Hand-over after the visit to a plant that empties bagged powder into a hopper

Two men now lift, slit and shake out every bag. The plant wants a floor-standing robot arm that takes a full bag off a pallet by its upper face, draws it over a fixed blade in the hopper, shakes it out and drops the empty bag. Other bag users have asked for the same, so we plan 60 a year.

- Bags: paper or woven plastic, up to 50 kg, 500 × 800 mm, stacked tight, layers turned by 90°. Empty bags are scrapped.
- Bag centres lie 1.0 to 1.8 m from the middle of the robot's footprint. Bag tops lie 0.3 to 1.8 m above the floor.
- There is a pallet place on either side of the hopper. Together they need 300° of working arc.
- Rate: 120 bags an hour, two shifts.
- With the same load, the arm must come back to the blade within ±1 mm, or the cut wanders.
- If mains or air fails, the bag must stay held and the arm must not sink.
- Powder dust settles on everything. The hall is dry and indoors.
- Floor space is 1.2 × 1.2 m on concrete. Nothing may rise above 3.4 m.
- Mass is 900 kg at most, because the hall's hoist lifts one tonne.
- Supply: 380 V three-phase, 6 kW, and air at 6 bar. The control cabinet stands apart and is not part of this job. Its cables must unplug at the robot.
- Works cost aim: €22,000 without the cabinet.

Hopper, blade and fence belong to the customer. Processes and suppliers are open.

# The design

**What the bag asks of the arm**

The worst case is a 50 kg bag at full stretch. I allow 20 kg for the gripper, so 70 kg hangs at the wrist. I want some reach beyond the 1.8 m asked and settle on 2.0 m.

An arm with a horizontal shoulder axis would hold 70 × 9.81 × 2.0 = 1,370 N m there before its own weight counts. If the arm turns about vertical axes, gravity loads only the bearings, and one vertical slide does all the lifting. So I take a turning column, a carriage on it, an inner arm, an elbow, a forearm and a turning wrist: four axes.

The links are 820 and 1,180 mm. With the elbow at its 135° limit the wrist comes in to 834 mm, so the ring from 1.0 to 1.8 m is covered. The base turns ±170°. The lift has 2,000 mm, which leaves room to raise the top bag clear of its neighbours.

**Holding a bag that will be slit**

Suction leaks on woven cloth and loses its hold as the bag empties. Jaws need gaps between bags, and there are none. The bags are scrapped, so hooks may pierce them.

Two shafts lie 310 mm apart with five hooks each. A full bag puts 245 N on each row, 32 mm inside its shaft, which is 7.8 N m. A 40 mm air cylinder pushes with 754 N on a 40 mm lever, at 32 mm effective arm, and gives 24 N m: three times the need. A pilot-operated check valve on each cylinder traps the air if the supply fails. A guided cylinder pushes a comb-shaped plate 100 mm down between the hooks and strips off the empty bag.

The gripper's frame is 6061 aluminium, because every kilogram there acts at 2 m. Hook shafts and hooks are stainless.

**Column and lift**

I estimate the tilting moment at the base at 2.6 kN m. The column is a 250 × 150 × 12 tube. Its stress is only 2.6 × 10⁶ / 435,000 = 6 MPa, but stiffness decides. With the carriage near the top the column's slope lowers the wrist by just under 2 mm. A 200 × 100 × 8 tube has less than a quarter of the stiffness and would be too narrow for the rails.

Two size 30 rails carry four blocks, 208 mm apart in height. The moment puts about 2,600 / 0.208 / 2 = 6.3 kN on each loaded block, against 38.7 kN.

About 210 kg moves up and down, or 2.1 kN. I want 500 mm/s. A 32 mm ball screw 2.4 m long whirls at about 700 rpm, yet with a 20 mm lead it would need 1,500. A module 3 rack has no such limit. A 2 kW servo through 15 to 1 and a 20-tooth pinion gives 2.95 kN rated. A rack runs backward under load, so this motor has a spring brake. Shock absorbers end the travel.

**Turning without play**

A coaxial drive under the column would block the way for the cables. I use a slewing ring good for 25 kN m, with outer teeth and an open middle, and set the drive beside it. A 1.5 kW servo, a 50 to 1 planetary reducer and 39 teeth on 115 give 147 to 1, 940 N m rated and 75°/s. The loaded arm has about 390 kg m², so with the motor's rotor it reaches full speed in some 0.6 s.

Ordinary teeth with 0.24 mm of play at 230 mm radius would let the wrist wander 0.24 × 2,000 / 230 = 2.1 mm. That alone uses up the ±1 mm. So the pinion is split, and five die springs turn one half against the other with 1,344 × 5 × 0.048 = 323 N m, or 950 N m at the ring. In mesh the springs stand 0.13 mm longer, which leaves 935 N m, so the drive must be limited to less. The reducer's own 1 arcmin leaves 0.2 mm at the wrist.

**Elbow, arms and wrist**

The elbow bearing sees 70 × 9.81 × 1.18 = 810 N m plus about 220 from the forearm, and 1,590 in all when the lower buffer stops it at 5.3 m/s². A 121 to 1 cycloidal reducer allows 1,666 N m and carries the forearm directly, with no separate bearing. Its 412 N m rated torque swings about 120 kg m² up to 95°/s in half a second. The motor is the same type as at the base.

With the elbow bent square, 1 kN m twists the inner arm. An open channel of 8 mm plate would see about 100 MPa and twist nearly 5° over half a metre. Closed to a box, the same plate sees 3 MPa. Two hand holes with hatches give access; the stress beside them isn't worked out yet. The lift drive lies inside the arm. Beyond its deep root the underside steps up, so that at the bottom of the range the arm passes 51 mm over the base motor.

The forearm is 120 × 100 × 5 tube. At its conduit hole the stress is about 18 MPa, up to 54 at the edge, against a yield of 235. It is cranked up by 147 mm, because the gripper hangs deep under a straight arm. The same top bag then needs 147 mm less column.

The wrist has a 750 W servo and a 50 to 1 flange reducer, 110 N m rated. A full bag and the gripper have about 4 kg m², so they reach 180°/s in some 0.1 s.

**Making sixty a year**

Sixty sets do not pay for patterns or dies, and the cost aim rules out castings. Structure is S235: laser-cut plate, bent where that saves a seam, and sawn tube, welded and painted. Seats are machined after welding. The column is stress-relieved and straightened first, and its rail and rack beds carry 8 and 6 mm of stock for the bow that is left. Pinions are hobbed and case-hardened. Motors, reducers, guides, ring and pneumatics are bought.

**Lines**

Two connectors on the pinion box take the cabinet's cables, and a union takes the air. Ten lines are clamped, rise along the base axis through the slewing ring and twist inside the column. Those for the arm leave it 1.1 m above the floor and go over a drag chain to the carriage. A conduit arches over the elbow. At the wrist, air tube and signal lead lie like a clock spring in a 190 mm acetal drum. Pleated bellows cover the rails. Grease nipples reach the teeth, raceway, blocks and rack from outside.

**Assembly and service**

The floor frame is anchored, then pedestal, ring and column go on. The base drive slides in under the foot flange and is dowelled. Blocks, carriage and lift drive follow, then inner arm, elbow, forearm, wrist and gripper, and last lines and covers. Each turning axis is zeroed with a 6 mm gauge pin. The base drive comes out 16 mm and lifts off with the column standing.

**Check against the brief**

- 50 kg: met on calculation. Hook margin is three, and the main bearings are inside their ratings, the elbow's by only 5% until the parts are weighed. Whether the bag tears at the hooks, and the pull of the blade, are to be tested.
- Bag size: met. The gripper is about 420 × 400 mm with its hooks open, and the wrist turns ±180°.
- Bag centres 1.0 to 1.8 m: met, 0.83 to 2.0 m.
- Bag tops 0.3 to 1.8 m: met. The gripper's feet travel from 0.27 to 2.27 m.
- 300° arc: met, 340°.
- 120 an hour: to be tested. Two 150° swings and two 1.5 m lifts take about 12 s of the 30 s. Two-shift life, above all of the twisting lines, is also to be tested. Weld fatigue and reducer life must be calculated first.
- ±1 mm: to be tested. The base mesh has no play to just under rated torque; that of elbow and wrist must still be added up.
- Power or air failure: hooks stay shut, and brakes hold base, lift and elbow, the lift's with 6.0 kN against 2.1. The wrist has no brake, so the bag may turn but not fall. To be tested, with how long the trapped air lasts.
- Dust: to be tested. The slotted hatches over the lift drive need filters, which aren't in the model yet. The plant must say whether its powder can explode.
- Floor: met, 1.06 m square. Height: met. The column is 2.92 m, and the conduit rises to about 3.0 m with the arm up.
- 900 kg: my sum is about 840 kg, to be weighed.
- 6 kW: to be tested. The motors' rated outputs add up to 5.75 kW, so with losses they must not all run at full power together; the cabinet must cap their sum. 6 bar: met, the cylinders are sized for it.
- Unplugging: met.
- €22,000: not costed; the parts list has to be priced. Welded plate, one servo type for base and elbow, one reducer size for base and lift, and bought units serve it.

Some weak spots stay open. Changing the lift motor means taking the inner arm off, which the plant has yet to accept. On a fully pressed lower buffer the arm clears the base motor by only 4 mm, so tolerances and sag must be summed before release. After a crash at the end of the base's swing, the stop pin is bent and must be replaced, so each robot needs a spare.

design.py (build123d, millimetres) builds the pieces and their assembly, and ends with product, the parts list, where each made piece names the folder of its shop programs. Its other words: bodies: what moves as one, the first standing still; joins: how the copies of a body hold; joints: a tree, each at 0 in the pose drawn; loops: pins that close a linkage; couples: gears, screws, belts and cables; cables: drawn only; order: each copy with the way it comes from, and how far; show: about six seconds of the product at work; stands: false if it is held, hung or bolted down; mounted: what a wall, door or bench holds; slings: cloth or cord fast to two bodies; carries: the load of its use; yearly: how many are made in a year; spec: the ratings, loads, sizes and flows of such a product; drives: what moves each axis; tools: tool points with their payload. Part 1 of 6:

FILE: design.py
"""Four-axis column robot that empties bags: base turn, lift, elbow, wrist, and a pneumatic hook gripper.

Welded steel throughout, with an aluminium gripper. The inner arm points to -y; the cabinet stands apart and is left out.
"""

import functools
import math

from build123d import *


# ---------------------------------------------------------------- axes and pose
HEIGHT = 2920
INNER_ARM, FOREARM = 820, 1180  # base axis to elbow, elbow to wrist
ARM_Z = 2575
ARM_Z_LOW, STROKE = 767, 2000
FOREARM_TURN, GRIPPER_TURN = 20, 8
BASE_SWING, ELBOW_SWING, WRIST_SWING = 170, 135, 180  # each way from the middle
PAYLOAD = 50
GAUGE_PIN = 6  # each turning axis is set to its zero by a pin through two reamed holes

# ---------------------------------------------------------------- fasteners
PITCH = {3: 0.5, 4: 0.7, 5: 0.8, 6: 1, 8: 1.25, 10: 1.5, 12: 1.75, 16: 2}
CLEAR = {3: 3.4, 4: 4.5, 5: 5.5, 6: 6.6, 8: 9, 10: 11, 12: 13.5, 16: 17.5}
HEAD = {3: 5.5, 4: 7, 5: 8.5, 6: 10, 8: 13, 10: 16, 12: 18, 16: 24}  # ISO 4762
KEY_AF = {3: 2.5, 4: 3, 5: 4, 6: 5, 8: 6, 10: 8, 12: 10, 16: 14}
COUNTERBORE = {6: 11, 8: 14, 12: 20}
SUNK_HEAD = 2.24  # diameters, ISO 10642
FINE = 1.5  # pitch of glands and unions
GLAND_THREAD, GLAND_H, UNION_THREAD, SENSOR_THREAD = 25, 30, 16, 12
GREASE_THREAD, GREASE_PITCH, GREASE_TUBE, BULKHEAD_IN = 10, 1, 4, 22  # of the grease lines
FIT = 0.04  # play of a pilot in its H7 seat, taken off the pilot
LEAD_IN = 0.5

# ---------------------------------------------------------------- floor frame
FRAME = 900
BEAM_W, BEAM_H, BEAM_WALL = 100, 50, 5
CROSS_BEAM_X = 150
VENT = 6  # lets the hot air out of a welded tube
FLOOR_DECK, FLOOR_DECK_T = 860, 20
FOOT_L, FOOT_W, FOOT_H, FOOT_TOE, FOOT_T = 80, 90, 42, 28, 5
FOOT_AT, ANCHOR_X, ANCHOR_HOLE, ANCHOR_D, ANCHOR_H = 320, 48, 18, 16, 35
BASE_PLATE_L, BASE_PLATE_W, BASE_PLATE_T, BASE_PLATE_X = 810, 600, 20, 25
BASE_BOLTS = [(BASE_PLATE_X + x, y) for x in (-330, 0, 330) for y in (-270, 270)]
DECK_EYES = [(x, y) for x in (-300, 0, 300) for y in (-325, 325)]  # M16 for the eye bolts that lift the whole robot, and for jack screws while its feet are shimmed
BASE_EYES = [(BASE_PLATE_X + x, y) for x in (-260, 260) for y in (-230, 230)]  # M16 for the eye bolts that lift the pedestal
BASE_WASHER_T = 3
BASE_EARTH, COLUMN_EARTH, LUG_L, LUG_T = (345, -62), (-165, -70), 22, 2  # on the base plate, on the chain post
BASE_Z = BEAM_H + FLOOR_DECK_T + BASE_PLATE_T

# ---------------------------------------------------------------- pedestal and base drive
DRUM_D, DRUM_T, DRUM_H = 500, 8, 100
DRUM_GAP = 26  # degrees left open for the cables
RING_SEAT_T, RING_SEAT_HOLE, RING_PILOT = 25, 190, 2
GUARD_D, GUARD_T, GUARD_H, GUARD_GAP = 490, 6, 51, 40
GUARD_NIPPLE_TURN, GUARD_NIPPLE_Z = 60, 33  # greases the ring's teeth as they pass
BASE_MODULE, RING_TEETH, BASE_PINION_TEETH = 4, 115, 39
BACKLASH = 0.12  # taken off each gear's teeth
RING_BORE, RING_INNER_D, RING_OUTER_BORE, RING_SPIGOT_D = 270, 352, 356, 440
RING_H, RING_STEP, RING_FACE, RING_BALL, RING_BALLS = 50, 8, 40, 20, 44
RING_INNER_BOLT_R, RING_OUTER_BOLT_R, RING_BOLTS = 152, 203, 16
RING_FIT = 0.2  # play of the slewing ring's pilots, taken off the rings
BASE_GAUGE = (0, 124)
# Just past either end of the range the stop on the foot flange meets a sleeved pin, which bends at about 20 kN and takes the arm's 335 J in 5 degrees
BASE_STOP_X, BASE_STOP_T, BASE_STOP_FOOT, BASE_STOP_BOLT_Y = 224, 25, (90, 20), 30
BASE_STOP_H, BASE_STOP_NOSE, BASE_STOP_ROOT = 76, 26, 34
BASE_STOP_BOLTS = [(BASE_STOP_X, y) for y in (-BASE_STOP_BOLT_Y, BASE_STOP_BOLT_Y)]
POST_R, POST_W, POST_H, TIE_W = 300, 60, 290, 120  # opposite the drive
STOP_PIN_D, STOP_PIN_HOLE, STOP_PIN_L, STOP_PIN_Z, SLEEVE_BORE, SLEEVE_D, SLEEVE_L = 30, 30.5, 150, 260, 29, 40, 40
DRIVE_X = BASE_MODULE * (RING_TEETH + BASE_PINION_TEETH) / 2
BOX_W, BOX_T, BOX_H, BOX_BEND, BOX_SEAM = 200, 8, 156, 10, -55
BOX_END, DRIVE_OUT = 422, 16  # the drive slides so far out from under the foot flange, and is then lifted off
RIM_STOCK, RIM_T, RIM_OPENING = 20, 17, 168
MOTOR_PLATE_STOCK, MOTOR_PLATE_T, MOTOR_PLATE_GAP, MOTOR_PLATE_SINK = 15, 12, 2, (16, 5)
MOTOR_PLATE_BOLTS = [(DRIVE_X + x, y) for x in (-50, 90) for y in (-82, 82)]
MOTOR_DOWELS, MOTOR_DOWEL_D, MOTOR_DOWEL_L = [(402, -58), (402, 58)], 8, 24  # driven through into the box to free the drive
BOX_COVER, BOX_COVER_AT, BOX_COVER_HOLES, HAND_HOLE = (100, 120, 2), (305, 77), (86, 106), (80, 100)
POWER_INLET_AT, SIGNAL_INLET_AT = (-342, 70), (8, 85)  # on the pinion box's back and on its end
INLET_L, INLET_W, INLET_WINDOW, INLET_HOLES = 93, 43, (66, 35), (83, 32)  # heavy-duty connector, size 10B
BASE_GLAND_AT, UNION_AT, BASE_NIPPLE_AT = [(-262, 35), (-262, 85)], (-15, 26), (30, 26)
# Beside the hand hole a clamp grips each line, so that neither twist nor weight reaches the inlets; DIN 3015-1 group 6
CLIP_AT, CLIP_L, CLIP_W, CLIP_H, CLIP_D, CLIP_GAP, CLIP_PLATE_T = (272, -20), 86, 30, 66, 50, 1, 3
CLIP_SCREWS, CLIP_THREAD_L = [(0, -33), (0, 33)], 13
CLIP_BOLTS = [(CLIP_AT[0] + x, CLIP_AT[1] + y) for x, y in CLIP_SCREWS]
BUNDLE = 12  # pitch of the lines where they run three by three
# name: diameter, place in the bundle (across, up), place in the chain, where it rises beside the lift drive and how high it then lies, the inlet and its contact
LINES = {
    "lift power": (11, (0, 0), 0, (-172, -54), 0, 0), "lift encoder": (7, (0, -1), -1, (-192, -86), 1, -8), "limit switch": (5, (1, -1), 4, None, 1, 4),
    "elbow power": (10, (0, 1), -3, (-174, -64), 0, -12), "elbow encoder": (9, (1, 1), -2, (-151, -40), 1, 14), "wrist power": (8, (1, 0), 1, (-162, -52), 0, 12),
    "wrist encoder": (7, (-1, 1), -4, (-185, -76), 1, -17), "signal": (7, (-1, 0), 2, (-195, -87), 1, -26), "air": (8, (-1, -1), 3, (-205, -98), None, None), "earth": (5, (-1.6, 0.5), 0, None, 0, -23),
}
RING_SEAT_Z = BASE_Z + DRUM_H
RING_Z = RING_SEAT_Z + RING_SEAT_T - RING_PILOT
RING_TOP_Z = RING_Z + RING_STEP + RING_H
MOTOR_PLATE_Z = BASE_Z + BOX_H + RIM_T
BASE_DRIVE_Z = MOTOR_PLATE_Z + MOTOR_PLATE_T

LARGE_SERVO = dict(frame=130, flange=12, spigot=110, pilot=5, circle=145, screw=8, shaft=22, shaft_l=50, body=145, cap=18, rotor=78, stack=46, journal=25, bearing=(52, 15), brake=36, plug=20)
LIFT_SERVO = dict(frame=100, flange=10, spigot=95, pilot=3, circle=115, screw=8, shaft=22, shaft_l=45, body=206, cap=20, rotor=54, stack=95, journal=25, bearing=(52, 15), brake=40, plug=18)
WRIST_SERVO = dict(frame=80, flange=8, spigot=70, pilot=3, circle=90, screw=5, shaft=19, shaft_l=35, body=118, cap=20, rotor=44, stack=46, journal=20, bearing=(42, 12), brake=0, plug=14)
SHAFT_KEY, DRAW_SCREW, DRAW_DEPTH = 6, 8, 19  # DIN 6885 and DIN 332, on the servo shafts
PLUG_L, CLAMP_L, CLAMP_ACCESS = 42, 20, 10
PLANETARY_CLAMP = dict(hub=44, top=133, screw=5, length=16, head=6)  # slit hubs of the sun wheels
WRIST_CLAMP = dict(hub=32, top=100.5, screw=4, length=12, head=4)
PLANETARY_W, PLANETARY_FLANGE, PLANETARY_BODY, PLANETARY_L = 120, 15, 114, 140
PLANETARY_SPIGOT, PLANETARY_PILOT, PLANETARY_CIRCLE = 110, 4, 130
OUTPUT_D, OUTPUT_L, OUTPUT_COLLAR, OUTPUT_JOURNAL, OUTPUT_BEARING = 32, 55, 5, 40, (68, 15)
KEY_W, KEY_H, KEY_L, KEY_SUNK, KEYWAY_TO = 10, 8, 45, 5, 19.3  # DIN 6885 A
PINION_L, BASE_PINION_HUB, LIFT_PINION_HUB, PINION_FILLET = 50.5, 60, 48, 1.5
BASE_PINION_FACE, LIFT_PINION_FACE = 25, 30
# The base pinion is split. Five springs turn the scissor gear against it with 323 N m, 950 N m at the ring, so that each lies on one flank
# and no play opens up to the rated torque, which takes the loaded arm at full reach to 75 degrees a second in 0.6 s
SCISSOR_FACE, SCISSOR_PLAY, SCISSOR_END_PLAY, SCISSOR_CHAMFER, SCISSOR_TURN = 16, 0.1, 0.2, 2, 0.08
SPRING_D, SPRING_BORE, SPRING_FREE, SPRING_FITTED, SPRING_R, SPRINGS = 20, 10, 32, 24, 48, 5
POCKET_L, POCKET_W, POCKET_DEEP, POCKET_CORNER, POCKET_FILLET = 36, 29, 10.5, 4.5, 0.5
# The springs drop into their pockets free. On the bench a pin spanner turns the scissor gear by 14 degrees, until a pin goes through both halves
# and holds their teeth in line; once the drive is dowelled, the pin is drawn through the hand hole
SETTING_R, SETTING_PIN, SPANNER_HOLE = 60, 8, 7
CIRCLIP_T, CIRCLIP_GROOVE, CIRCLIP_SLOT, CIRCLIP_Z = 2, 57, 2.15, BASE_PINION_FACE + SCISSOR_FACE + SCISSOR_END_PLAY  # DIN 471 60 x 2
END_WASHER_D, END_WASHER_T, END_SCREW = 44, 5, 12
BASE_RATIO, LIFT_RATIO, ELBOW_RATIO, WRIST_RATIO = 50, 15, 121, 50

# ---------------------------------------------------------------- column
FLANGE_D, FLANGE_T, FLANGE_GROOVE_D, FOOT_BOLT_SUNK = 480, 25, 350, 12.5
FLANGE_HOLE, KEY_WAY_IN = 60, 22  # for the cables, and for the key of the inner ring's bolts
COLUMN_W, COLUMN_DEEP, COLUMN_WALL, COLUMN_FACE = 250, 150, 12, -45
COLUMN_Y = COLUMN_FACE + COLUMN_DEEP / 2
COLUMN_Z = RING_TOP_Z - RING_PILOT + FLANGE_T
TOP_PLATE_T, TOP_PLATE_W, TOP_PLATE_CORNER = 6, 276, 20
COLUMN_TOP = HEIGHT - TOP_PLATE_T
COLUMN_L = COLUMN_TOP - COLUMN_Z
TOP_BOLTS = [(x, COLUMN_Y + y * (COLUMN_DEEP - COLUMN_WALL) / 2) for x in (-80, 80) for y in (-1, 1)]
CABLE_EXIT_Z, CABLE_EXIT_D, GROMMET_SQUEEZE = 1120, 70, 1
SLING_HOLE_Z, SLING_HOLE_D = 2800, 40  # takes the bar that the column is lifted by
RIB_W, RIB_H, RIB_T, RIB_NOSE, SIDE_RIB_Y, BACK_RIB_X = 62, 800, 12, 12, 64, 75
RAIL_X, RAIL_L, RAIL_Z = 92, 2400, 400
RAIL_W, RAIL_H, RAIL_WAIST, RAIL_PITCH, RAIL_SINK = 28, 26, 20.5, 80, 12  # profile rail, size 30
BLOCK_H, BLOCK_GAP, BLOCK_W, BLOCK_L, BLOCK_STEEL, BLOCK_HOLES = 45, 6, 60, 97.4, 70, 40
COLUMN_BOW = 1.5  # the most that is left when the welded column has been stress-relieved and straightened; its beds have 6 to 8 of stock
RAIL_PAD_W, RAIL_PAD_STOCK, RAIL_PAD_T, RAIL_SHOULDER, RAIL_SHOULDER_T = 40, 25, 17, 8, 20
RAIL_HOLES = [RAIL_PITCH * (k + 0.5) for k in range(RAIL_L // RAIL_PITCH)]
LIFT_MODULE, LIFT_PINION_TEETH = 3, 20
RACK_TEETH, RACK_W, RACK_BACK, RACK_HOLE_BACK, RACK_SINK = 230, 29, 26, 14, 14
RACK_PITCH = math.pi * LIFT_MODULE
RACK_L = RACK_TEETH * RACK_PITCH
RACK_X = LIFT_MODULE * LIFT_PINION_TEETH / 2  # pitch line
RACK_HOLES = [RACK_L / 2 + 125 * (k - 8.5) for k in range(18)]
RACK_PAD_W, RACK_PAD_STOCK, RACK_PAD_T = 30, 30, 24
STOP_W, STOP_H, STOP_L, BUFFER_OUT = 40, 30, 58, 42
# Shock absorbers end the lift. The loaded arm comes down on the lower one at 500 mm/s with 141 J, its weight counted, and is stopped by 4.1 kN at 5.3 m/s2; going up it brings 17 J
LOW_BUFFER = dict(thread=25, body=130, stroke=40, rod=8, cap=(22, 10), nut=(32, 8), joules=250)
TOP_BUFFER = dict(thread=20, body=68, stroke=12, rod=6, cap=(17, 8), nut=(24, 6), joules=40)
OVERTRAVEL, TRIP = 7, 2  # past each end of the range: the shock absorber, the limit flag
FLAG_W, FLAG_STOCK, FLAG_T, FLAG_L, FLAG_X = 20, 15, 12, 60, -25

# ---------------------------------------------------------------- carriage, bellows and cable chain
CARRIAGE_W, CARRIAGE_T, CARRIAGE_TOP, CARRIAGE_BOTTOM = 276, 20, 12, -300  # heights from the arm's top face
LANE_W, LANE_DEEP = 62, 1
LANES = (-RAIL_X, RAIL_X + (LANE_W - BLOCK_W) / 2)  # the right blocks lie against a shoulder; the left ones float until they are screwed tight
BLOCK_Z, BLOCK_NIPPLE_Z = (-40, -248), 35
PINION_Z, PINION_HOLE, SENSOR_Z = -70, 70, -190
BRUSH_AT, BRUSH_W, BRUSH_H, BRUSH_HOLE = (8, -190), 20, 36, 10.5  # wipes grease on the rack
ARM_BOLTS = [(x, z) for x in (-112, 112) for z in (-2, -88, -144, -200, -286)]
ARM_DOWELS, ARM_DOWEL_D, ARM_DOWEL_L = [(-112, -116), (112, -172)], 10, 28
END_PLATE_T, END_PLATE_BACK, TONGUE_W, TONGUE_TO = 10, -103, 44, -74
END_PLATE_SCREWS = (-45, 0, 45)
RAIL_Y = COLUMN_FACE - RAIL_PAD_T
CARRIAGE_BACK = RAIL_Y - BLOCK_H + LANE_DEEP
CARRIAGE_FRONT = CARRIAGE_BACK - CARRIAGE_T
RACK_Z = ARM_Z + PINION_Z - 203 * RACK_PITCH
BELLOWS_W, BELLOWS_FRONT, BELLOWS_BACK, PLEAT, PLEATS, COLLAR, COLLAR_INSET = 300, -140, -42, 30, 40, 3, 20
BELLOWS_CLOSED, BELLOWS_OPEN = (round(2 * COLLAR + PLEATS * pleat) for pleat in (2.3, 55))  # with a buffer fully pressed, the upper one is 99 or 2165 long, the lower 2178 or 112
FRAME_T, FRAME_LAND, FRAME_EAR = 2, 24, 32
EAR_X = COLUMN_W / 2 + 8  # the ears of frames and end plates pass the column's raw sides
FRAME_SCREWS = [(s * x, y) for s in (-1, 1) for x, y in ((142, -20), (80, -132))]
TOP_FRAME_T, TOP_FRAME_SCREWS = 5, [(s * x, y) for s in (-1, 1) for x, y in ((110, -108), (80, -130))]
LOWER_BELLOWS_Z = (COLUMN_Z + FRAME_T, ARM_Z + CARRIAGE_BOTTOM - END_PLATE_T - FRAME_T)
UPPER_BELLOWS_Z = (ARM_Z + CARRIAGE_TOP + END_PLATE_T + FRAME_T, COLUMN_TOP - TOP_FRAME_T)
CHAIN_X, CHAIN_W, CHAIN_H, CHAIN_R, CHAIN_SIDE = -256, 100, 50, 100, 7
CHAIN_PIN, CHAIN_PLAY, CHAIN_BAR, CHAIN_LANE = 16, 0.3, (32, 5), 9.6
CHAIN_BEND_LINKS, CHAIN_MOVING_LINKS, CHAIN_FIXED_LINKS, LOOP_Z = 5, 2, 21, 2668
CHAIN_BEND, CHAIN_LINKS = 180 / CHAIN_BEND_LINKS, CHAIN_FIXED_LINKS + CHAIN_BEND_LINKS + CHAIN_MOVING_LINKS
CHAIN_PITCH = 2 * CHAIN_R * math.sin(math.pi / 2 / CHAIN_BEND_LINKS)
CHAIN_FRONT = BELLOWS_FRONT + CHAIN_H / 2
CHAIN_REAR = CHAIN_FRONT + 2 * CHAIN_R
CHAIN_MOVING_Z, CHAIN_FIXED_Z = LOOP_Z - CHAIN_MOVING_LINKS * CHAIN_PITCH, LOOP_Z - CHAIN_FIXED_LINKS * CHAIN_PITCH
CHAIN_END_L, CHAIN_END_SCREWS = 56, [(x, z) for x in (-44, 44) for z in (-32, -48)]
BRACKET_T, BRACKET_TIP, BRACKET_ROOT = 6, -312, -122
BRACKET_Z, BRACKET_SCREWS = (-110, -20), [(-130, -34), (-130, -62)]
CHAIN_POST_Z = (-120, -10)  # from the chain's fixed end
GUIDE_T, GUIDE_W, GUIDE_H, GUIDE_X = 8, 50, 370, -201

# ---------------------------------------------------------------- inner arm and elbow
ROOT_STOCK, ROOT_T, ROOT_WINDOW, ROOT_WINDOW_Z = 15, 14, (148, 196), -107
ARM_W, ARM_T, ARM_BEND = 166, 8, 10
ARM_ROOT = CARRIAGE_FRONT - ROOT_T
# The underside, in y and z: even on the pressed lower buffer it passes over the base motor, and its knee inside it
ARM_BELLY, KNEE_FILLET = [(ARM_ROOT, -280), (-220, -280), (-220, -138), (-500, -138), (-550, -105)], ARM_BEND + ARM_T
KNEE_Y, BELLY_Z = ARM_BELLY[2]
# The arm is a closed box. Two hand holes with slotted hatches, which also air the lift motor: in the knee for limit switch, grease tube and lines, in the right side for the motor's plugs
HATCH, HATCH_HOLE, HATCH_CORNER, HATCH_SCREWS = (140, 100, 2), (110, 80), 25, (126, 80)
HATCH_SLOT, HATCH_SLOT_PITCH, HATCH_SLOTS = (70, 5), 12, 5
KNEE_HATCH_Z, SIDE_HATCH_AT = -202, (-400, -69)
ARM_FLARE_Y, ARM_FLARE = -660, 15
ARM_CABLE_HOLE, ARM_CABLE_D, ARM_NIPPLE_AT = (-177, -232), 50, (-175, -215)
# Between the chain and that hole a rubber-lined clip holds the lines to the arm's flange, so that on the lowered arm they pass over the base motor, or inside it
P_CLIP_D, P_CLIP_W, P_CLIP_T, P_CLIP_LINER, P_CLIP_BEND, P_CLIP_REACH, P_CLIP_ARC = 30, 15, 1, 1.8, 1.5, 31, 305
P_CLIP_AT, P_CLIP_UP, P_CLIP_WASHER_T = (-CARRIAGE_W / 2, -168), P_CLIP_D / 2 + P_CLIP_LINER + P_CLIP_T, 1.6
P_CLIP_SCREW = (P_CLIP_AT[0] + P_CLIP_REACH, P_CLIP_AT[1])
HOUSING_D, HOUSING_WALL, HOUSING_H = 245, 10, 105
ELBOW_SEAT_T, ELBOW_SEAT_UP, ELBOW_SEAT_FACE, ELBOW_SEAT_CUT = 20, 5, 196, 1
CYCLO_D, CYCLO_SPIGOT, CYCLO_CIRCLE, CYCLO_BOLTS = 190, 160, 175, 16
CYCLO_NOSE, CYCLO_FLANGE, CYCLO_BACK = 47, 24, 11
CYCLO_OUTPUT, CYCLO_OUTPUT_CIRCLE, CYCLO_INPUT, CYCLO_PINS, CRANK_R = 128, 76, 40, 40, 42
ADAPTER_D, ADAPTER_H, ADAPTER_ROOM, ADAPTER_ROOM_H, ADAPTER_HOLE, ADAPTER_NIPPLE_X = 200, 42, 130, 20, 50, 74
OUTLET_THREAD, OUTLET_L, INPUT_GEAR_Z = 16, 12, 52  # the old grease leaves at the lowest point, through the middle of the output
SEAL_D, SEAL_W, O_RING, O_RING_CORD = 62, 7, 155, 3
O_RING_UP, O_RING_LEAD, O_RING_LEAD_ANGLE = 7, 3, 20  # its groove over the reducer's flange; the cone that leads the adapter over it
ELBOW_GLANDS = [(-22, -655), (22, -655)]
# Just past either end of the range the forearm's side meets a buffer on a tube that hangs corner first under the arm
ELBOW_STOP_R, ELBOW_STOP_W, ELBOW_STOP_WALL, ELBOW_STOP_L = 207, 80, 8, 140
ELBOW_BUFFER_D, ELBOW_BUFFER_H, ELBOW_BUFFER_STUD, ELBOW_BUFFER_Z = 80, 40, 12, 45
CONDUIT_D, CONDUIT_Y, CONDUIT_X = 39, -565, 215  # on the inner arm, on the forearm
CONDUIT_THREAD, CONDUIT_HOLE, CONDUIT_BORE, FITTING_H = 40, 56, 34, 40
CONDUIT_PLATE_L, CONDUIT_PLATE_W, CONDUIT_PLATE_T, CONDUIT_PLATE_BACK = 130, 66, 3, 20
CONDUIT_SCREWS = [(x - CONDUIT_PLATE_BACK, y) for x in (-56, 56) for y in (-24, 24)]
ELBOW_Z = ARM_Z - HOUSING_H + ELBOW_SEAT_UP + ELBOW_SEAT_T - ELBOW_SEAT_CUT - CYCLO_NOSE  # the reducer's output face

# ---------------------------------------------------------------- forearm and wrist (x from the elbow, z from the root's top face)
TUBE_W, TUBE_H, TUBE_WALL = 120, 100, 5
ROOT_END, KINK_X, CRANK_RISE, CRANK_ANGLE, TIP_END = -70, 309, 147, 35, 1260
CAP_T, CAP_BLEND = 8, 5
CRANK_L = CRANK_RISE / math.sin(math.radians(CRANK_ANGLE))
TIP_X = KINK_X + CRANK_RISE / math.tan(math.radians(CRANK_ANGLE))
HUB_D, HUB_T, HUB_PILOT, HUB_HOLE, HUB_ACCESS = 160, 25, 3, 25, 98
ACCESS_COVER, ACCESS_SCREWS = (130, 100, 2), [(x, y) for x in (-56, 56) for y in (-38, 38)]
FIN_Y, FIN_T, FIN_H, FIN_UP, FIN_NOSE = 44, 8, 20, 200, 4
DATUM_L, DATUM_W, DATUM_T, DATUM_Z, ELBOW_GAUGE = 50, 35, 12, -34, (0, -CYCLO_CIRCLE / 2)
POINTER_H, POINTER_W = 24, 8
COVER_X, COVER_L, COVER_H, COVER_T, COVER_BEND = 960, 220, 33, 1.5, 1.5
COVER_W, COVER_BAR_L, COVER_BAR, COVER_BAR_X = 100, 20, 12, 98
BOARD_L, BOARD_W, BOARD_T, BOARD_HOLES = 90, 64, 1.6, (80, 54)
# Under the cover the board lies in a sealed box, on four ledges
CASE_L, CASE_W, CASE_H, CASE_CORNER, CASE_LID_T = 160, 94, 25, 4, 3
CASE_ROOM, CASE_ROOM_CORNER, CASE_FLOOR, CASE_LEDGE, CASE_LEDGE_REACH = (146, 68), 7, 5, 10, 4
CASE_GROOVE, CASE_GROOVE_OUT, CASE_SEAL, CASE_SEAL_CORD = (2.8, 1.5), 3.5, 136, 2
CASE_GLAND_Z, CASE_SCREWS = 14, [(x, y) for x in (-70, 0, 70) for y in (-43, 43)]
BOX_GLAND_D = 12  # entry thread, major diameter
BOX_GLAND_TL = 8  # length of the entry thread, from the hexagon
BOX_GLAND_RING = 1  # sealing ring under the hexagon, squeezed
BOX_GLAND_S = 15  # spanner size of body and dome nut
BOX_GLAND_H = 21  # height above the panel, tightened
BOX_GLAND_HEX = 5.0  # top of the body's hexagon above the panel
BOX_GLAND_NECK = 12.4  # neck inside the dome nut
BOX_GLAND_SEAL = 9.8  # outside of the seal
BOX_GLAND_CMAX = 7  # thickest cable
GROMMET_D, GROMMET_BORE, OUTLET_X = 25, 19, 790
# The dark drum under the tip and the tray on the gripper close round the spiral of the gripper's lines
WRIST_DRUM_D, WRIST_DRUM_H, WRIST_DRUM_WALL, WRIST_DRUM_LID, WRIST_DRUM_PLAY = 190, 30, 3, 9, 0.5
WRIST_DRUM_SCREWS, LOOP_SINK = [(x, y) for x in (-70, 70) for y in (-35, 35)], (10.5, 3.5)
TRAY_T, TRAY_GAP, TRAY_CIRCLE = 10, 1, 150
LOOP_R, LOOP_END, LOOP_TURNS, LOOP_SAG = (85, 55), -60, 2, 11  # its outer and inner gland, the inner one's angle on the gripper, the whole turns between them, how far they lie off centre
LOOP_BEND, LOOP_SLOT, LOOP_POCKET = 27, 10, (26, 3.5)
WRIST_GAUGE = (-90, 45)
OPENING_X, OPENING_W, OPENING_CORNER = (1085, 1248), 98, 15
WRIST_SEAT_L, WRIST_SEAT_W, WRIST_SEAT_T, WRIST_SEAT_STOCK, TAP_WAY_IN = 120, 96, 14, 15, 8
WRIST_SPIGOT, WRIST_NOSE, WRIST_FLANGE, WRIST_L = 80, 35, (110, 96, 10), 105
WRIST_BOLTS = [(x, y) for x in (-48, 48) for y in (-38, 38)]
WRIST_OUTPUT, WRIST_OUTPUT_CIRCLE = 63, 36
TOOL_D, TOOL_T, TOOL_PILOT, TOOL_HOLE = 100, 23, 3, 16
TOOL_NECK, TOOL_PIN_L = 70, 16  # the spiral closes on the neck
TOOL_CIRCLE, TOOL_RECESS, TOOL_RECESS_H, TOOL_PIN = 80, 50, 6, 8  # ISO 9409-1-80-6-M8
FOREARM_Z = ELBOW_Z + HUB_PILOT - HUB_T
WRIST_SEAT_Z = CRANK_RISE - TUBE_H + TUBE_WALL
WRIST_Z = WRIST_SEAT_Z + WRIST_SEAT_T - WRIST_NOSE  # the reducer's output face
TOOL_Z = WRIST_Z + TOOL_PILOT - TOOL_T

# ---------------------------------------------------------------- gripper (z from the deck's top face)
DECK_W, DECK_L, DECK_T, DECK_REBATE, DECK_DROP = 360, 400, 10, 1.5, 177
HEAD_PLATE_W, HEAD_PLATE_L, HEAD_PLATE_T = 196, 310, 10
HEAD_PLATE_HOLE, CENTRING_BORE = 40, 36
BAR_W, BAR_T, BAR_SCREWS, BAR_END_SCREWS = 40, 20, (-84, -28, 28, 84), (-11, 11)
FLAT_W, FLAT_T = 50, 15  # the bar that posts and legs are cut from
PILLAR_H = DECK_DROP - HEAD_PLATE_T
PILLAR_X, PILLAR_Y = (HEAD_PLATE_W + FLAT_T) / 2, (HEAD_PLATE_L - BAR_W) / 2
FLAT_SCREWS = (-17, 17)
SHAFT_X, SHAFT_Z, LEG_Y = (DECK_W - FLAT_W) / 2, -160, (DECK_L - FLAT_T) / 2
LEG_L, LEG_TOE, LEG_CORNER, LEG_HOLE = -SHAFT_Z - DECK_T + DECK_REBATE, 24, 18, 20
BEARING_BORE, BEARING_D, BEARING_W, BEARING_SUNK = 12, 24, 6, 10  # 6901-2RS
BEARING_SEAT, JOURNAL = BEARING_D - 0.02, BEARING_BORE + 0.01  # both rings are pressed
SHAFT_SQUARE, SHAFT_COLLAR, END_PLAY = 20, 15, 0.3
SHAFT_BODY = LEG_Y - FLAT_T / 2 - 2  # half lengths: the square, the collars, the ends
SHAFT_SHOULDER = LEG_Y - FLAT_T / 2 + BEARING_SUNK - BEARING_W - END_PLAY / 2
SHAFT_END = DECK_L / 2 - 1
HOOK_HOLES = [40 * k for k in range(-4, 5)]
HOOK_D, HOOK_HOLE, HOOK_TAIL, HOOK_THREAD, HOOK_SEAT_NUT = 8, 8.2, 22, 38, 4
HOOK_PIN, HOOK_PIN_WALL, HOOK_PIN_SLOT = 3, 0.6, 0.36  # a spring pin through shaft and shank keeps each hook from turning
# The hook's belly lies 32 inside its shaft, so a cylinder holds three times the pull of a full bag
HOOK_SHANK, HOOK_KNEE, HOOK_KNEE_R, HOOK_DROP, HOOK_BELLY, HOOK_BELLY_R, HOOK_TIP, HOOK_BEVEL = 39, 120, 12, 18, 165, 16, 20, 25
LEVER_L, LEVER_ANGLE, LEVER_T, LEVER_HUB, LEVER_EYE, LEVER_PLAY = 40, 35, 12, 36, 22, 0.1
CYLINDER_Y, CYLINDER_TILT, CYLINDER_STROKE = 60, 19, 50
CYLINDER_BORE, CYLINDER_TUBE, CYLINDER_CAP, CYLINDER_CAP_L, CYLINDER_ROD, CYLINDER_NOSE_D = 40, 44, 47, 20, 16, 30
CYLINDER_EYE, CYLINDER_EYE_W, CYLINDER_L, CYLINDER_NOSE, ROD_THREAD, ROD_THREAD_L = 14, 16, 140, 28, 12, 24
CYLINDER_PORTS = (CYLINDER_EYE + CYLINDER_CAP_L / 2, CYLINDER_L - CYLINDER_CAP_L / 2)
FORK_L, FORK_W, FORK_SLOT, FORK_SLOT_L, FORK_NOSE, FORK_NECK, FORK_PIN = 48, 24, 12.4, 24, 14, (20, 18), 12  # DIN 71752 G 12 x 24
FORK_LEAF, FORK_RIVET, JAM_NUT = 0.7, 7, 6
FORK_AT = CYLINDER_L + CYLINDER_NOSE + CYLINDER_STROKE + JAM_NUT + 2 + FORK_L  # its pin from the pivot, hooks closed
LEVER_PIN = (SHAFT_X + LEVER_L * math.cos(math.radians(LEVER_ANGLE)), SHAFT_Z + LEVER_L * math.sin(math.radians(LEVER_ANGLE)))
PIVOT = (LEVER_PIN[0] - FORK_AT * math.cos(math.radians(CYLINDER_TILT)), LEVER_PIN[1] + FORK_AT * math.sin(math.radians(CYLINDER_TILT)))
CLEVIS_L, CLEVIS_W, CLEVIS_T, CLEVIS_SCREWS, PIVOT_D = 44, 25, 4, (-13, 13), 10
PORT, PORT_PITCH, ELBOW_UP, ELBOW_REACH, AIR_TUBE, TUBE_HOLE = 9.73, 0.907, 14, 21, 6, 14  # G1/8
PILOT_TUBE, PILOT_UP, PILOT_REACH = 4, 28, 16  # from the tee on a cylinder's front port to the check valve on its rear one
PUSHER_W, PUSHER_T, PUSHER_H, PUSHER_PLATE, PUSHER_STROKE, PUSHER_GUIDE_X = 93, 42, 137, (91, 30, 10), 100, 32
PUSHER_GAP, PUSHER_SCREWS, PUSHER_PORTS = 6, [(x, y) for x in (-18, 18) for y in (-14, 14)], [(-9, -40), (9, -123)]
STRIPPER_W, STRIPPER_L, STRIPPER_H, STRIPPER_T, STRIPPER_SCREWS = 256, 296, 16, 2, [(x, y) for x in (-20, 20) for y in (-8, 8)]
STRIPPER_SLOT = (38, 16)  # round each hook; the plate goes 40 past the open points
ISLAND_AT, ISLAND_BASE, ISLAND_SCREWS, VALVE, VALVE_Y, OUTLET_PITCH = (10, -140), (64, 66, 22), [(0, -27), (0, 27)], (64, 18, 27), (-10, 10), 30
BRANCH_H, BRANCH_PITCH, COIL_L = 36, 13, 44

UP = (Align.CENTER, Align.CENTER, Align.MIN)
DOWN = (Align.CENTER, Align.CENTER, Align.MAX)


# ================================================================ features that many pieces share
def place(point, axis=(0, 0, 1), x=None):
    """A place whose z lies along axis."""
    return Location(Plane(origin=point, x_dir=x or ((0, 1, 0) if abs(axis[0]) > 0.9 else (1, 0, 0)), z_dir=axis))


def circle_of(diameter, count, first=None):
    """Points on a bolt circle; the first lies half a step from +x unless its angle is given."""
    first = 180 / count if first is None else first
    return [(diameter / 2 * math.cos(a), diameter / 2 * math.sin(a)) for a in (math.radians(first + 360 * k / count) for k in range(count))]


def grid_of(length, width, x=0, y=0):
    return [(x + i * length / 2, y + j * width / 2) for i in (-1, 1) for j in (-1, 1)]


def holes(diameter, points, face, depth):
    """Holes into a face: a height, or a place whose z looks out of the metal."""
    with Locations(face if isinstance(face, Location) else Pos(0, 0, face)):
        with Locations(*points):
            Cylinder(diameter / 2, depth, align=DOWN, mode=Mode.SUBTRACT)


def sunk_holes(size, points, face):
    with Locations(*[(x, y, face) for x, y in points]):
        CounterSinkHole(CLEAR[size] / 2, SUNK_HEAD * size / 2, counter_sink_angle=90)


def blind_taps(size, points, face, depth):
    """Tapped holes with their core holes three pitches deeper."""
    holes(size, points, face, depth)
    holes(size - PITCH[size], points, face, depth + 3 * PITCH[size])


def seat(diameter, face, depth, at=(0, 0)):
    """A round seat with a lead-in at its mouth."""
    holes(diameter, [at], face, depth)
    with Locations(face if isinstance(face, Location) else Pos(0, 0, face)):
        with Locations(at):
            Cone(diameter / 2, diameter / 2 + LEAD_IN, LEAD_IN, align=DOWN, mode=Mode.SUBTRACT)


def half_section(points):
    """The sketch of a turned shape, from (diameter, z) corners."""
    with BuildSketch(Plane.XZ) as section:
        with BuildLine():
            Polyline([(d / 2, z) for d, z in points], close=True)
        make_face()
    return section.sketch


def bent_strip(plane, corners, thickness, radius):
    """The section of a bent sheet, from the corners of its middle line."""
    with BuildSketch(plane) as section:
        with BuildLine():
            FilletPolyline(*corners, radius=radius + thickness / 2)
            offset(amount=thickness / 2, side=Side.BOTH, kind=Kind.INTERSECTION)
        make_face()
        for end, before in ((corners[0], corners[1]), (corners[-1], corners[-2])):
            with Locations(Location(end, math.degrees(math.atan2(end[1] - before[1], end[0] - before[0])))):
                Rectangle(thickness, 2 * thickness, align=(Align.MIN, Align.CENTER), mode=Mode.SUBTRACT)
    return section.sketch


def outline(plane, corners):
    with BuildSketch(plane) as sketch:
        with BuildLine():
            Polyline(corners, close=True)
        make_face()
    return sketch.sketch


def box_tube(width, height, wall, start, end, start_slant=0, end_slant=0, mitre_in=Plane.XZ):
    """Rectangular hollow section along x, its ends sawn at a slant."""
    with BuildPart() as tube:
        with BuildSketch(Plane.YZ.offset(start - width)):
            RectangleRounded(width, height, 2 * wall)
            RectangleRounded(width - 2 * wall, height - 2 * wall, wall, mode=Mode.SUBTRACT)
        extrude(amount=end - start + 2 * width)
        a, b = (0.7 * width * math.tan(math.radians(slant)) for slant in (start_slant, end_slant))
        extrude(outline(mitre_in, [(start - a, -0.7 * width), (end - b, -0.7 * width), (end + b, 0.7 * width), (start + a, 0.7 * width)]), width, both=True, mode=Mode.INTERSECT)
    return tube.part


def open_ring(diameter, wall, height, gap):
    """A rolled strip, open by gap degrees at +x."""
    with BuildPart() as ring:
        with BuildSketch(Plane.XZ.rotated((0, 0, gap / 2))):
            with Locations((diameter / 2, 0)):
                Rectangle(wall, height, align=(Align.MAX, Align.MIN))
        revolve(axis=Axis.Z, revolution_arc=360 - gap)
    return ring.part


def gear_sketch(module, teeth, plane):
    """Involute teeth of 20 degrees, one of them on +x."""
    pitch_r, angle = module * teeth / 2, math.radians(20)
    base_r, tip_r, root_r = pitch_r * math.cos(angle), pitch_r + module, pitch_r - 1.25 * module
    involute = lambda a: math.tan(a) - a
    half = lambda r: (math.pi * module / 2 - BACKLASH) / (2 * pitch_r) + involute(angle) - involute(math.acos(min(base_r / r, 1)))
    polar = lambda r, a: (r * math.cos(a), r * math.sin(a))
    foot_r = root_r + 0.38 * module
    radii = [foot_r + (tip_r - foot_r) * (k / 4) ** 1.5 for k in range(5)]
    toe = half(foot_r) + 0.38 * module / root_r
    with BuildLine() as tooth:
        for side in (-1, 1):
            Spline([polar(r, side * half(r)) for r in radii])
            ThreePointArc(polar(foot_r, side * half(foot_r)), polar(root_r + 0.12 * module, side * (half(foot_r) + 0.13 * module / root_r)), polar(root_r, side * toe))
        Line(polar(tip_r, -half(tip_r)), polar(tip_r, half(tip_r)))
        Line(polar(root_r, toe), polar(root_r, 2 * math.pi / teeth - toe))
    with BuildSketch(plane) as gear:
        add(Face(Wire([Rot(0, 0, 360 * k / teeth) * edge for k in range(teeth) for edge in tooth.edges()])))
    return gear.sketch


# ================================================================ floor frame
def make_floor_beam():
    with BuildPart() as beam:
        add(box_tube(BEAM_W, BEAM_H, BEAM_WALL, -(FRAME - BEAM_W) / 2, (FRAME - BEAM_W) / 2, -45, 45, Plane.XY))
        holes(VENT, [(0, 0)], place((0, -BEAM_W / 2, 0), (0, -1, 0)), BEAM_WALL)
    return beam.part


def make_cross_beam():
    with BuildPart() as beam:
        add(box_tube(BEAM_W, BEAM_H, BEAM_WALL, BEAM_W - FRAME / 2, FRAME / 2 - BEAM_W))
        holes(VENT, [(0, 0)], place((0, -BEAM_W / 2, 0), (0, -1, 0)), BEAM_WALL)
    return beam.part


def make_floor_deck():
    with BuildPart() as deck:
        with BuildSketch():
            RectangleRounded(FLOOR_DECK, FLOOR_DECK, 10)
        extrude(amount=FLOOR_DECK_T)
        holes(16, BASE_BOLTS + DECK_EYES, FLOOR_DECK_T, FLOOR_DECK_T)
    return deck.part


def make_anchor_foot():
    y, z = (FOOT_W - FOOT_T) / 2, FOOT_T / 2
    with BuildPart() as foot:
        extrude(bent_strip(Plane.YZ, [(-y, FOOT_H), (-y, z), (y, z), (y, FOOT_H)], FOOT_T, FOOT_T), FOOT_L, dir=(1, 0, 0))
        extrude(outline(Plane.XZ, [(0, 0), (FOOT_L, 0), (FOOT_L, FOOT_TOE), (0, FOOT_H)]), FOOT_W, both=True, mode=Mode.INTERSECT)
        holes(ANCHOR_HOLE, [(ANCHOR_X, 0)], FOOT_T, FOOT_T)
    return foot.part


# ================================================================ pedestal
def make_base_plate():
    with BuildPart() as plate:
        with BuildSketch():
            with Locations((BASE_PLATE_X, 0)):
                RectangleRounded(BASE_PLATE_L, BASE_PLATE_W, 15)
        extrude(amount=BASE_PLATE_T)
        holes(CLEAR[16], BASE_BOLTS, BASE_PLATE_T, BASE_PLATE_T)
        holes(16, BASE_EYES, BASE_PLATE_T, BASE_PLATE_T)
        blind_taps(6, [BASE_EARTH, *CLIP_BOLTS], BASE_PLATE_T, CLIP_THREAD_L)
    return plate.part


def make_pedestal_drum():
    return open_ring(DRUM_D, DRUM_T, DRUM_H, DRUM_GAP)


GUARD_NIPPLE = Rot(0, 0, GUARD_NIPPLE_TURN) * place((GUARD_D / 2, 0, GUARD_NIPPLE_Z), (1, 0, 0))


def make_gear_guard():
    with BuildPart() as guard:
        add(open_ring(GUARD_D, GUARD_T, GUARD_H, GUARD_GAP))
        holes(6, [(0, 0)], GUARD_NIPPLE, 2 * GUARD_T)
    return guard.part


def make_ring_seat():
    with BuildPart() as plate:
        with BuildSketch():
            Circle(DRUM_D / 2)
            Circle(RING_SEAT_HOLE / 2, mode=Mode.SUBTRACT)
        extrude(amount=RING_SEAT_T)
        seat(RING_INNER_D, RING_SEAT_T, RING_PILOT)
        holes(12, circle_of(2 * RING_INNER_BOLT_R, RING_BOLTS), RING_SEAT_T, RING_SEAT_T)
        holes(GAUGE_PIN, [BASE_GAUGE], RING_SEAT_T, RING_SEAT_T)
    return plate.part


def make_base_stop():
    """x runs round the base's axis, y up."""
    length, height = BASE_STOP_FOOT
    right = [(length / 2, 0), (length / 2, height), (BASE_STOP_ROOT / 2, height), (BASE_STOP_NOSE / 2, BASE_STOP_H - SLEEVE_D), (BASE_STOP_NOSE / 2, BASE_STOP_H)]
    with BuildPart() as stop:
        extrude(outline(Plane.XY, right + [(-x, y) for x, y in reversed(right)]), BASE_STOP_T, dir=(0, 0, 1))
        fillet(stop.edges().filter_by(Axis.Z), 3)
        holes(CLEAR[12], [(y, 0) for x, y in BASE_STOP_BOLTS], place((0, height, BASE_STOP_T / 2), (0, 1, 0)), height)
    return stop.part


POST_FACE = place((POST_W / 2, 0, STOP_PIN_Z), (1, 0, 0))


def make_stop_post():
    with BuildPart() as post:
        Box(POST_W, POST_W, POST_H, align=UP)
        holes(STOP_PIN_HOLE, [(0, 0)], POST_FACE, POST_W)
        holes(CLEAR[8], [(0, 0)], POST_H, POST_H - STOP_PIN_Z)
    return post.part


def make_post_tie():
    """Props the post against the ring seat."""
    heel = math.sqrt(DRUM_D**2 - TIE_W**2) / 2
    with BuildPart() as tie:
        with BuildSketch():
            add(outline(Plane.XY, [(-heel, -TIE_W / 2), (-heel, TIE_W / 2), (-DRUM_D / 2 - 10, TIE_W / 2), (-POST_R, POST_W / 2), (-POST_R, -POST_W / 2), (-DRUM_D / 2 - 10, -TIE_W / 2)]))
            Circle(DRUM_D / 2, mode=Mode.SUBTRACT)
        extrude(amount=RING_SEAT_T)
    return tie.part


PIN_SCREW_AT = place((POST_W / 2, 0, STOP_PIN_D / 2))


def make_stop_pin():
    """Mild steel, so that it bends and doesn't break; it is changed after a crash."""
    with BuildPart() as pin:
        with BuildSketch(Plane.YZ):
            Circle(STOP_PIN_D / 2)
        extrude(amount=STOP_PIN_L)
        holes(8, [(0, 0)], PIN_SCREW_AT, STOP_PIN_D)
    return pin.part


def box_leg_end(diameter):
    """Where a leg of the pinion box meets a round wall."""
    return math.sqrt((diameter / 2) ** 2 - (BOX_W / 2 - BOX_T) ** 2)


def box_wall_line(side):
    """Middle line of the box's front (-1) or back (1) half; the two are butt-welded beside the signal inlet."""
    x, y = BOX_END - BOX_T / 2, side * (BOX_W - BOX_T) / 2
    return [(box_leg_end(GUARD_D), y), (x, y), (x, BOX_SEAM)]

def box_half(side):
    with BuildPart() as half:
        extrude(bent_strip(Plane.XY, box_wall_line(side), BOX_T, BOX_BEND), BOX_H, dir=(0, 0, 1))
        Box(2 * box_leg_end(DRUM_D), BOX_W, DRUM_H + RING_SEAT_T, align=UP, mode=Mode.SUBTRACT)
    return half.part


FRONT_WALL, BACK_WALL, END_WALL = place((0, -BOX_W / 2, 0), (0, -1, 0)), place((0, BOX_W / 2, 0), (0, 1, 0), (-1, 0, 0)), place((BOX_END, 0, 0), (1, 0, 0))
INLET_PLACES = [BACK_WALL * Pos(*POWER_INLET_AT), END_WALL * Pos(*SIGNAL_INLET_AT)]
HAND_HOLE_PLACE = FRONT_WALL * Pos(*BOX_COVER_AT)


def make_pinion_box_front():
    with BuildPart() as box:
        add(box_half(-1))
        with BuildSketch(Plane(HAND_HOLE_PLACE)):
            RectangleRounded(*HAND_HOLE, 20)
        extrude(amount=-BOX_T, mode=Mode.SUBTRACT)
        holes(5, grid_of(*BOX_COVER_HOLES), HAND_HOLE_PLACE, BOX_T)
    return box.part


def make_box_cover():
    """Over the hand hole to the wiring, the earth screw and the pinion's screw."""
    with BuildPart() as cover:
        with BuildSketch():
            RectangleRounded(*BOX_COVER[:2], 5)
        extrude(amount=BOX_COVER[2])
        holes(CLEAR[5], grid_of(*BOX_COVER_HOLES), BOX_COVER[2], BOX_COVER[2])
    return cover.part


def make_pinion_box_back():
    with BuildPart() as box:
        add(box_half(1))
        for inlet in INLET_PLACES:
            with BuildSketch(Plane(inlet)):
                RectangleRounded(*INLET_WINDOW, 4)
            extrude(amount=-BOX_T, mode=Mode.SUBTRACT)
            holes(4, grid_of(*INLET_HOLES), inlet, BOX_T)
        holes(GLAND_THREAD, BASE_GLAND_AT, BACK_WALL, BOX_T)
        holes(UNION_THREAD, [UNION_AT], END_WALL, BOX_T)
        holes(GREASE_THREAD, [BASE_NIPPLE_AT], END_WALL, BOX_T)
    return box.part


def box_lid_sketch(clear_d):
    with BuildSketch() as lid:
        with Locations((BOX_END, 0)):
            RectangleRounded(BOX_END, BOX_W, BOX_BEND + BOX_T, align=(Align.MAX, Align.CENTER))
        Circle(clear_d / 2, mode=Mode.SUBTRACT)
    return lid.sketch


def make_motor_rim():
    with BuildPart() as rim:
        with BuildSketch():
            add(box_lid_sketch(GUARD_D))
            with Locations((DRIVE_X + DRIVE_OUT / 2, 0)):
                SlotCenterToCenter(DRIVE_OUT, RIM_OPENING, mode=Mode.SUBTRACT)
        extrude(amount=RIM_T)
        holes(12, MOTOR_PLATE_BOLTS, RIM_T, RIM_T)
        holes(MOTOR_DOWEL_D, MOTOR_DOWELS, RIM_T, RIM_T)
    return rim.part


BASE_REDUCER_BOLTS = [(DRIVE_X + x, y) for x, y in circle_of(PLANETARY_CIRCLE, 4)]


def make_motor_plate():
    """Lies on the faced rim; two dowels set the centre distance of the base gears."""
    with BuildPart() as plate:
        extrude(box_lid_sketch(GUARD_D + 2 * MOTOR_PLATE_GAP), MOTOR_PLATE_T)
        seat(PLANETARY_SPIGOT, MOTOR_PLATE_T, MOTOR_PLATE_T, (DRIVE_X, 0))
        holes(CLEAR[8], BASE_REDUCER_BOLTS, MOTOR_PLATE_T, MOTOR_PLATE_T)
        holes(MOTOR_PLATE_SINK[0], BASE_REDUCER_BOLTS, place((0, 0, 0), (0, 0, -1)), MOTOR_PLATE_SINK[1])
        holes(CLEAR[12], MOTOR_PLATE_BOLTS, MOTOR_PLATE_T, MOTOR_PLATE_T)
        holes(MOTOR_DOWEL_D, MOTOR_DOWELS, MOTOR_PLATE_T, MOTOR_PLATE_T)
    return plate.part


def pinion(module, teeth, face, hub):
    with BuildPart() as gear:
        extrude(gear_sketch(module, teeth, Plane.XY), face, dir=(0, 0, 1))
        Cylinder(hub / 2, PINION_L, align=UP)
        fillet(gear.edges().filter_by_position(Axis.Z, face, face).sort_by(SortBy.LENGTH)[-1], PINION_FILLET)
        seat(OUTPUT_D, PINION_L, PINION_L)
        Box(KEYWAY_TO, KEY_W, PINION_L, align=(Align.MIN, Align.CENTER, Align.MIN), mode=Mode.SUBTRACT)
    return gear.part


def spring_pockets(way):
    """Middles of the pockets in one half of the split pinion, which the springs push anticlockwise (1) or clockwise (-1)."""
    return [Rot(0, 0, 360 * k / SPRINGS) * Pos(SPRING_R, way * (SPRING_FITTED - POCKET_L) / 2) for k in range(SPRINGS)]


def pocket_rooms(way, face):
    with BuildPart() as pocket:
        with BuildSketch():
            RectangleRounded(POCKET_W, POCKET_L, POCKET_CORNER)
        extrude(amount=POCKET_DEEP, both=True)
        fillet(pocket.edges().group_by(Axis.Z)[0 if way > 0 else -1], POCKET_FILLET)
    return [Pos(0, 0, face) * at * pocket.part for at in spring_pockets(way)]


SETTING_HOLE, SPANNER_HOLES = circle_of(2 * SETTING_R, SPRINGS)[0], circle_of(2 * SETTING_R, SPRINGS)[1::3]


def make_base_pinion():
    with BuildPart() as gear:
        add(pinion(BASE_MODULE, BASE_PINION_TEETH, BASE_PINION_FACE, BASE_PINION_HUB - SCISSOR_PLAY))
        add(pocket_rooms(1, BASE_PINION_FACE), mode=Mode.SUBTRACT)
        holes(SETTING_PIN, [SETTING_HOLE], BASE_PINION_FACE, BASE_PINION_FACE)
        with BuildSketch(Plane.XY.offset(CIRCLIP_Z)):
            Circle(BASE_PINION_HUB / 2)
            Circle(CIRCLIP_GROOVE / 2, mode=Mode.SUBTRACT)
        extrude(amount=CIRCLIP_SLOT, mode=Mode.SUBTRACT)
    return gear.part


def make_scissor_gear():
    with BuildPart() as gear:
        extrude(gear_sketch(BASE_MODULE, BASE_PINION_TEETH, Plane.XY), SCISSOR_FACE, dir=(0, 0, 1))
        holes(BASE_PINION_HUB, [(0, 0)], SCISSOR_FACE, SCISSOR_FACE)
        Cone(BASE_PINION_HUB / 2 + SCISSOR_CHAMFER, BASE_PINION_HUB / 2, SCISSOR_CHAMFER, align=UP, mode=Mode.SUBTRACT)
        add(pocket_rooms(-1, 0), mode=Mode.SUBTRACT)
        holes(SETTING_PIN, [SETTING_HOLE], SCISSOR_FACE, SCISSOR_FACE)
        holes(SPANNER_HOLE, SPANNER_HOLES, SCISSOR_FACE, SCISSOR_FACE)
    return gear.part


def make_lift_pinion():
    return pinion(LIFT_MODULE, LIFT_PINION_TEETH, LIFT_PINION_FACE, LIFT_PINION_HUB)


def make_end_washer():
    with BuildPart() as washer:
        Cylinder(END_WASHER_D / 2, END_WASHER_T, align=UP)
        holes(CLEAR[END_SCREW], [(0, 0)], END_WASHER_T, END_WASHER_T)
    return washer.part


# ================================================================ column
BUFFER_AT = (0, COLUMN_FACE - BUFFER_OUT)


def make_foot_flange():
    with BuildPart() as flange:
        with BuildSketch():
            Circle(FLANGE_D / 2)
            Circle(FLANGE_HOLE / 2, mode=Mode.SUBTRACT)
        extrude(amount=FLANGE_T)
        revolve(half_section([(FLANGE_GROOVE_D, 0), (RING_SPIGOT_D + 2 * LEAD_IN, 0), (RING_SPIGOT_D, LEAD_IN), (RING_SPIGOT_D, RING_PILOT), (FLANGE_GROOVE_D, RING_PILOT)]), Axis.Z, mode=Mode.SUBTRACT)
        holes(CLEAR[12], circle_of(2 * RING_OUTER_BOLT_R, RING_BOLTS), FLANGE_T, FLANGE_T)
        holes(COUNTERBORE[12], circle_of(2 * RING_OUTER_BOLT_R, RING_BOLTS), FLANGE_T, FOOT_BOLT_SUNK)
        holes(12, BASE_STOP_BOLTS, FLANGE_T, FLANGE_T)
        holes(GAUGE_PIN, [BASE_GAUGE], FLANGE_T, FLANGE_T)
        holes(KEY_WAY_IN, [(0, RING_INNER_BOLT_R)], FLANGE_T, FLANGE_T)
        holes(LOW_BUFFER["thread"], [BUFFER_AT], FLANGE_T, FLANGE_T)
        blind_taps(5, FRAME_SCREWS, FLANGE_T, 10)
    return flange.part


def make_column_tube():
    with BuildPart() as tube:
        with BuildSketch():
            with Locations((0, COLUMN_Y)):
                RectangleRounded(COLUMN_W, COLUMN_DEEP, 2 * COLUMN_WALL)
                RectangleRounded(COLUMN_W - 2 * COLUMN_WALL, COLUMN_DEEP - 2 * COLUMN_WALL, COLUMN_WALL, mode=Mode.SUBTRACT)
        extrude(amount=COLUMN_L)
        holes(CABLE_EXIT_D, [(0, 0)], place((-COLUMN_W / 2, COLUMN_Y, CABLE_EXIT_Z - COLUMN_Z), (-1, 0, 0)), COLUMN_WALL)
        holes(SLING_HOLE_D, [(0, 0)], place((COLUMN_W / 2, COLUMN_Y, SLING_HOLE_Z - COLUMN_Z), (1, 0, 0)), COLUMN_W)
        blind_taps(6, TOP_BOLTS, COLUMN_L, 13)
    return tube.part


def make_column_rib():
    with BuildPart() as rib:
        extrude(outline(Plane.XY, [(0, 0), (RIB_W, 0), (RIB_W, RIB_NOSE), (RIB_NOSE, RIB_H), (0, RIB_H)]), RIB_T, dir=(0, 0, 1))
    return rib.part


def make_rail_pad():
    """The rail lies on y = 0 to RAIL_W and is pushed against the shoulder."""
    with BuildPart() as pad:
        with Locations((0, -RAIL_SHOULDER, 0)):
            Box(RAIL_L, RAIL_PAD_W, RAIL_SHOULDER_T, align=Align.MIN)
        with Locations((0, 0, RAIL_PAD_T)):
            Box(RAIL_L, RAIL_PAD_W, RAIL_SHOULDER_T, align=Align.MIN, mode=Mode.SUBTRACT)
        holes(8, [(x, RAIL_W / 2) for x in RAIL_HOLES], RAIL_PAD_T, RAIL_PAD_T)
    return pad.part


def make_rack_pad():
    with BuildPart() as pad:
        Box(RACK_L, RACK_PAD_W, RACK_PAD_T, align=(Align.MIN, Align.CENTER, Align.MIN))
        holes(8, [(x, 0) for x in RACK_HOLES], RACK_PAD_T, RACK_PAD_T)
    return pad.part


def make_stop_block():
    with BuildPart() as block:
        Box(STOP_L, STOP_W, STOP_H, align=(Align.MIN, Align.CENTER, Align.MIN))
        holes(TOP_BUFFER["thread"], [(BUFFER_OUT, 0)], STOP_H, STOP_H)
    return block.part


def make_limit_flag():
    with BuildPart() as flag:
        Box(FLAG_W, FLAG_L, FLAG_T, align=UP)
    return flag.part


def make_chain_post():
    low, high = CHAIN_POST_Z
    with BuildPart() as post:
        extrude(outline(Plane.XY, [(BRACKET_TIP, low), (-COLUMN_W / 2, low), (-COLUMN_W / 2, high), (BRACKET_TIP, high)]), BRACKET_T, dir=(0, 0, 1))
        fillet(post.edges().filter_by(Axis.Z).group_by(Axis.X)[0], 5)
        holes(CLEAR[5], [(CHAIN_X + x, z) for x, z in CHAIN_END_SCREWS], BRACKET_T, BRACKET_T)
        holes(6, [COLUMN_EARTH], BRACKET_T, BRACKET_T)
    return post.part


def make_top_plate():
    with BuildPart() as plate:
        with BuildSketch() as plan:
            with Locations((0, BELLOWS_FRONT)):
                Rectangle(TOP_PLATE_W, COLUMN_FACE + COLUMN_DEEP - BELLOWS_FRONT, align=(Align.CENTER, Align.MIN))
            chamfer(plan.vertices().group_by(Axis.Y)[-1], TOP_PLATE_CORNER)
            fillet(plan.vertices().group_by(Axis.Y)[0], 5)
        extrude(amount=TOP_PLATE_T)
        sunk_holes(6, TOP_BOLTS, TOP_PLATE_T)
        sunk_holes(5, TOP_FRAME_SCREWS, TOP_PLATE_T)
    return plate.part


# ================================================================ carriage (x across, y up from the arm's top face, z toward the arm)
BLOCK_BOLTS = [p for x in (-RAIL_X, RAIL_X) for z in BLOCK_Z for p in grid_of(BLOCK_HOLES, BLOCK_HOLES, x, z)]
LIFT_REDUCER_BOLTS = [(x, PINION_Z + y) for x, y in circle_of(PLANETARY_CIRCLE, 4)]


def carriage_sketch():
    with BuildSketch() as plate:
        with Locations((0, CARRIAGE_TOP)):
            RectangleRounded(CARRIAGE_W, CARRIAGE_TOP - CARRIAGE_BOTTOM, 3, align=(Align.CENTER, Align.MAX))
    return plate.sketch
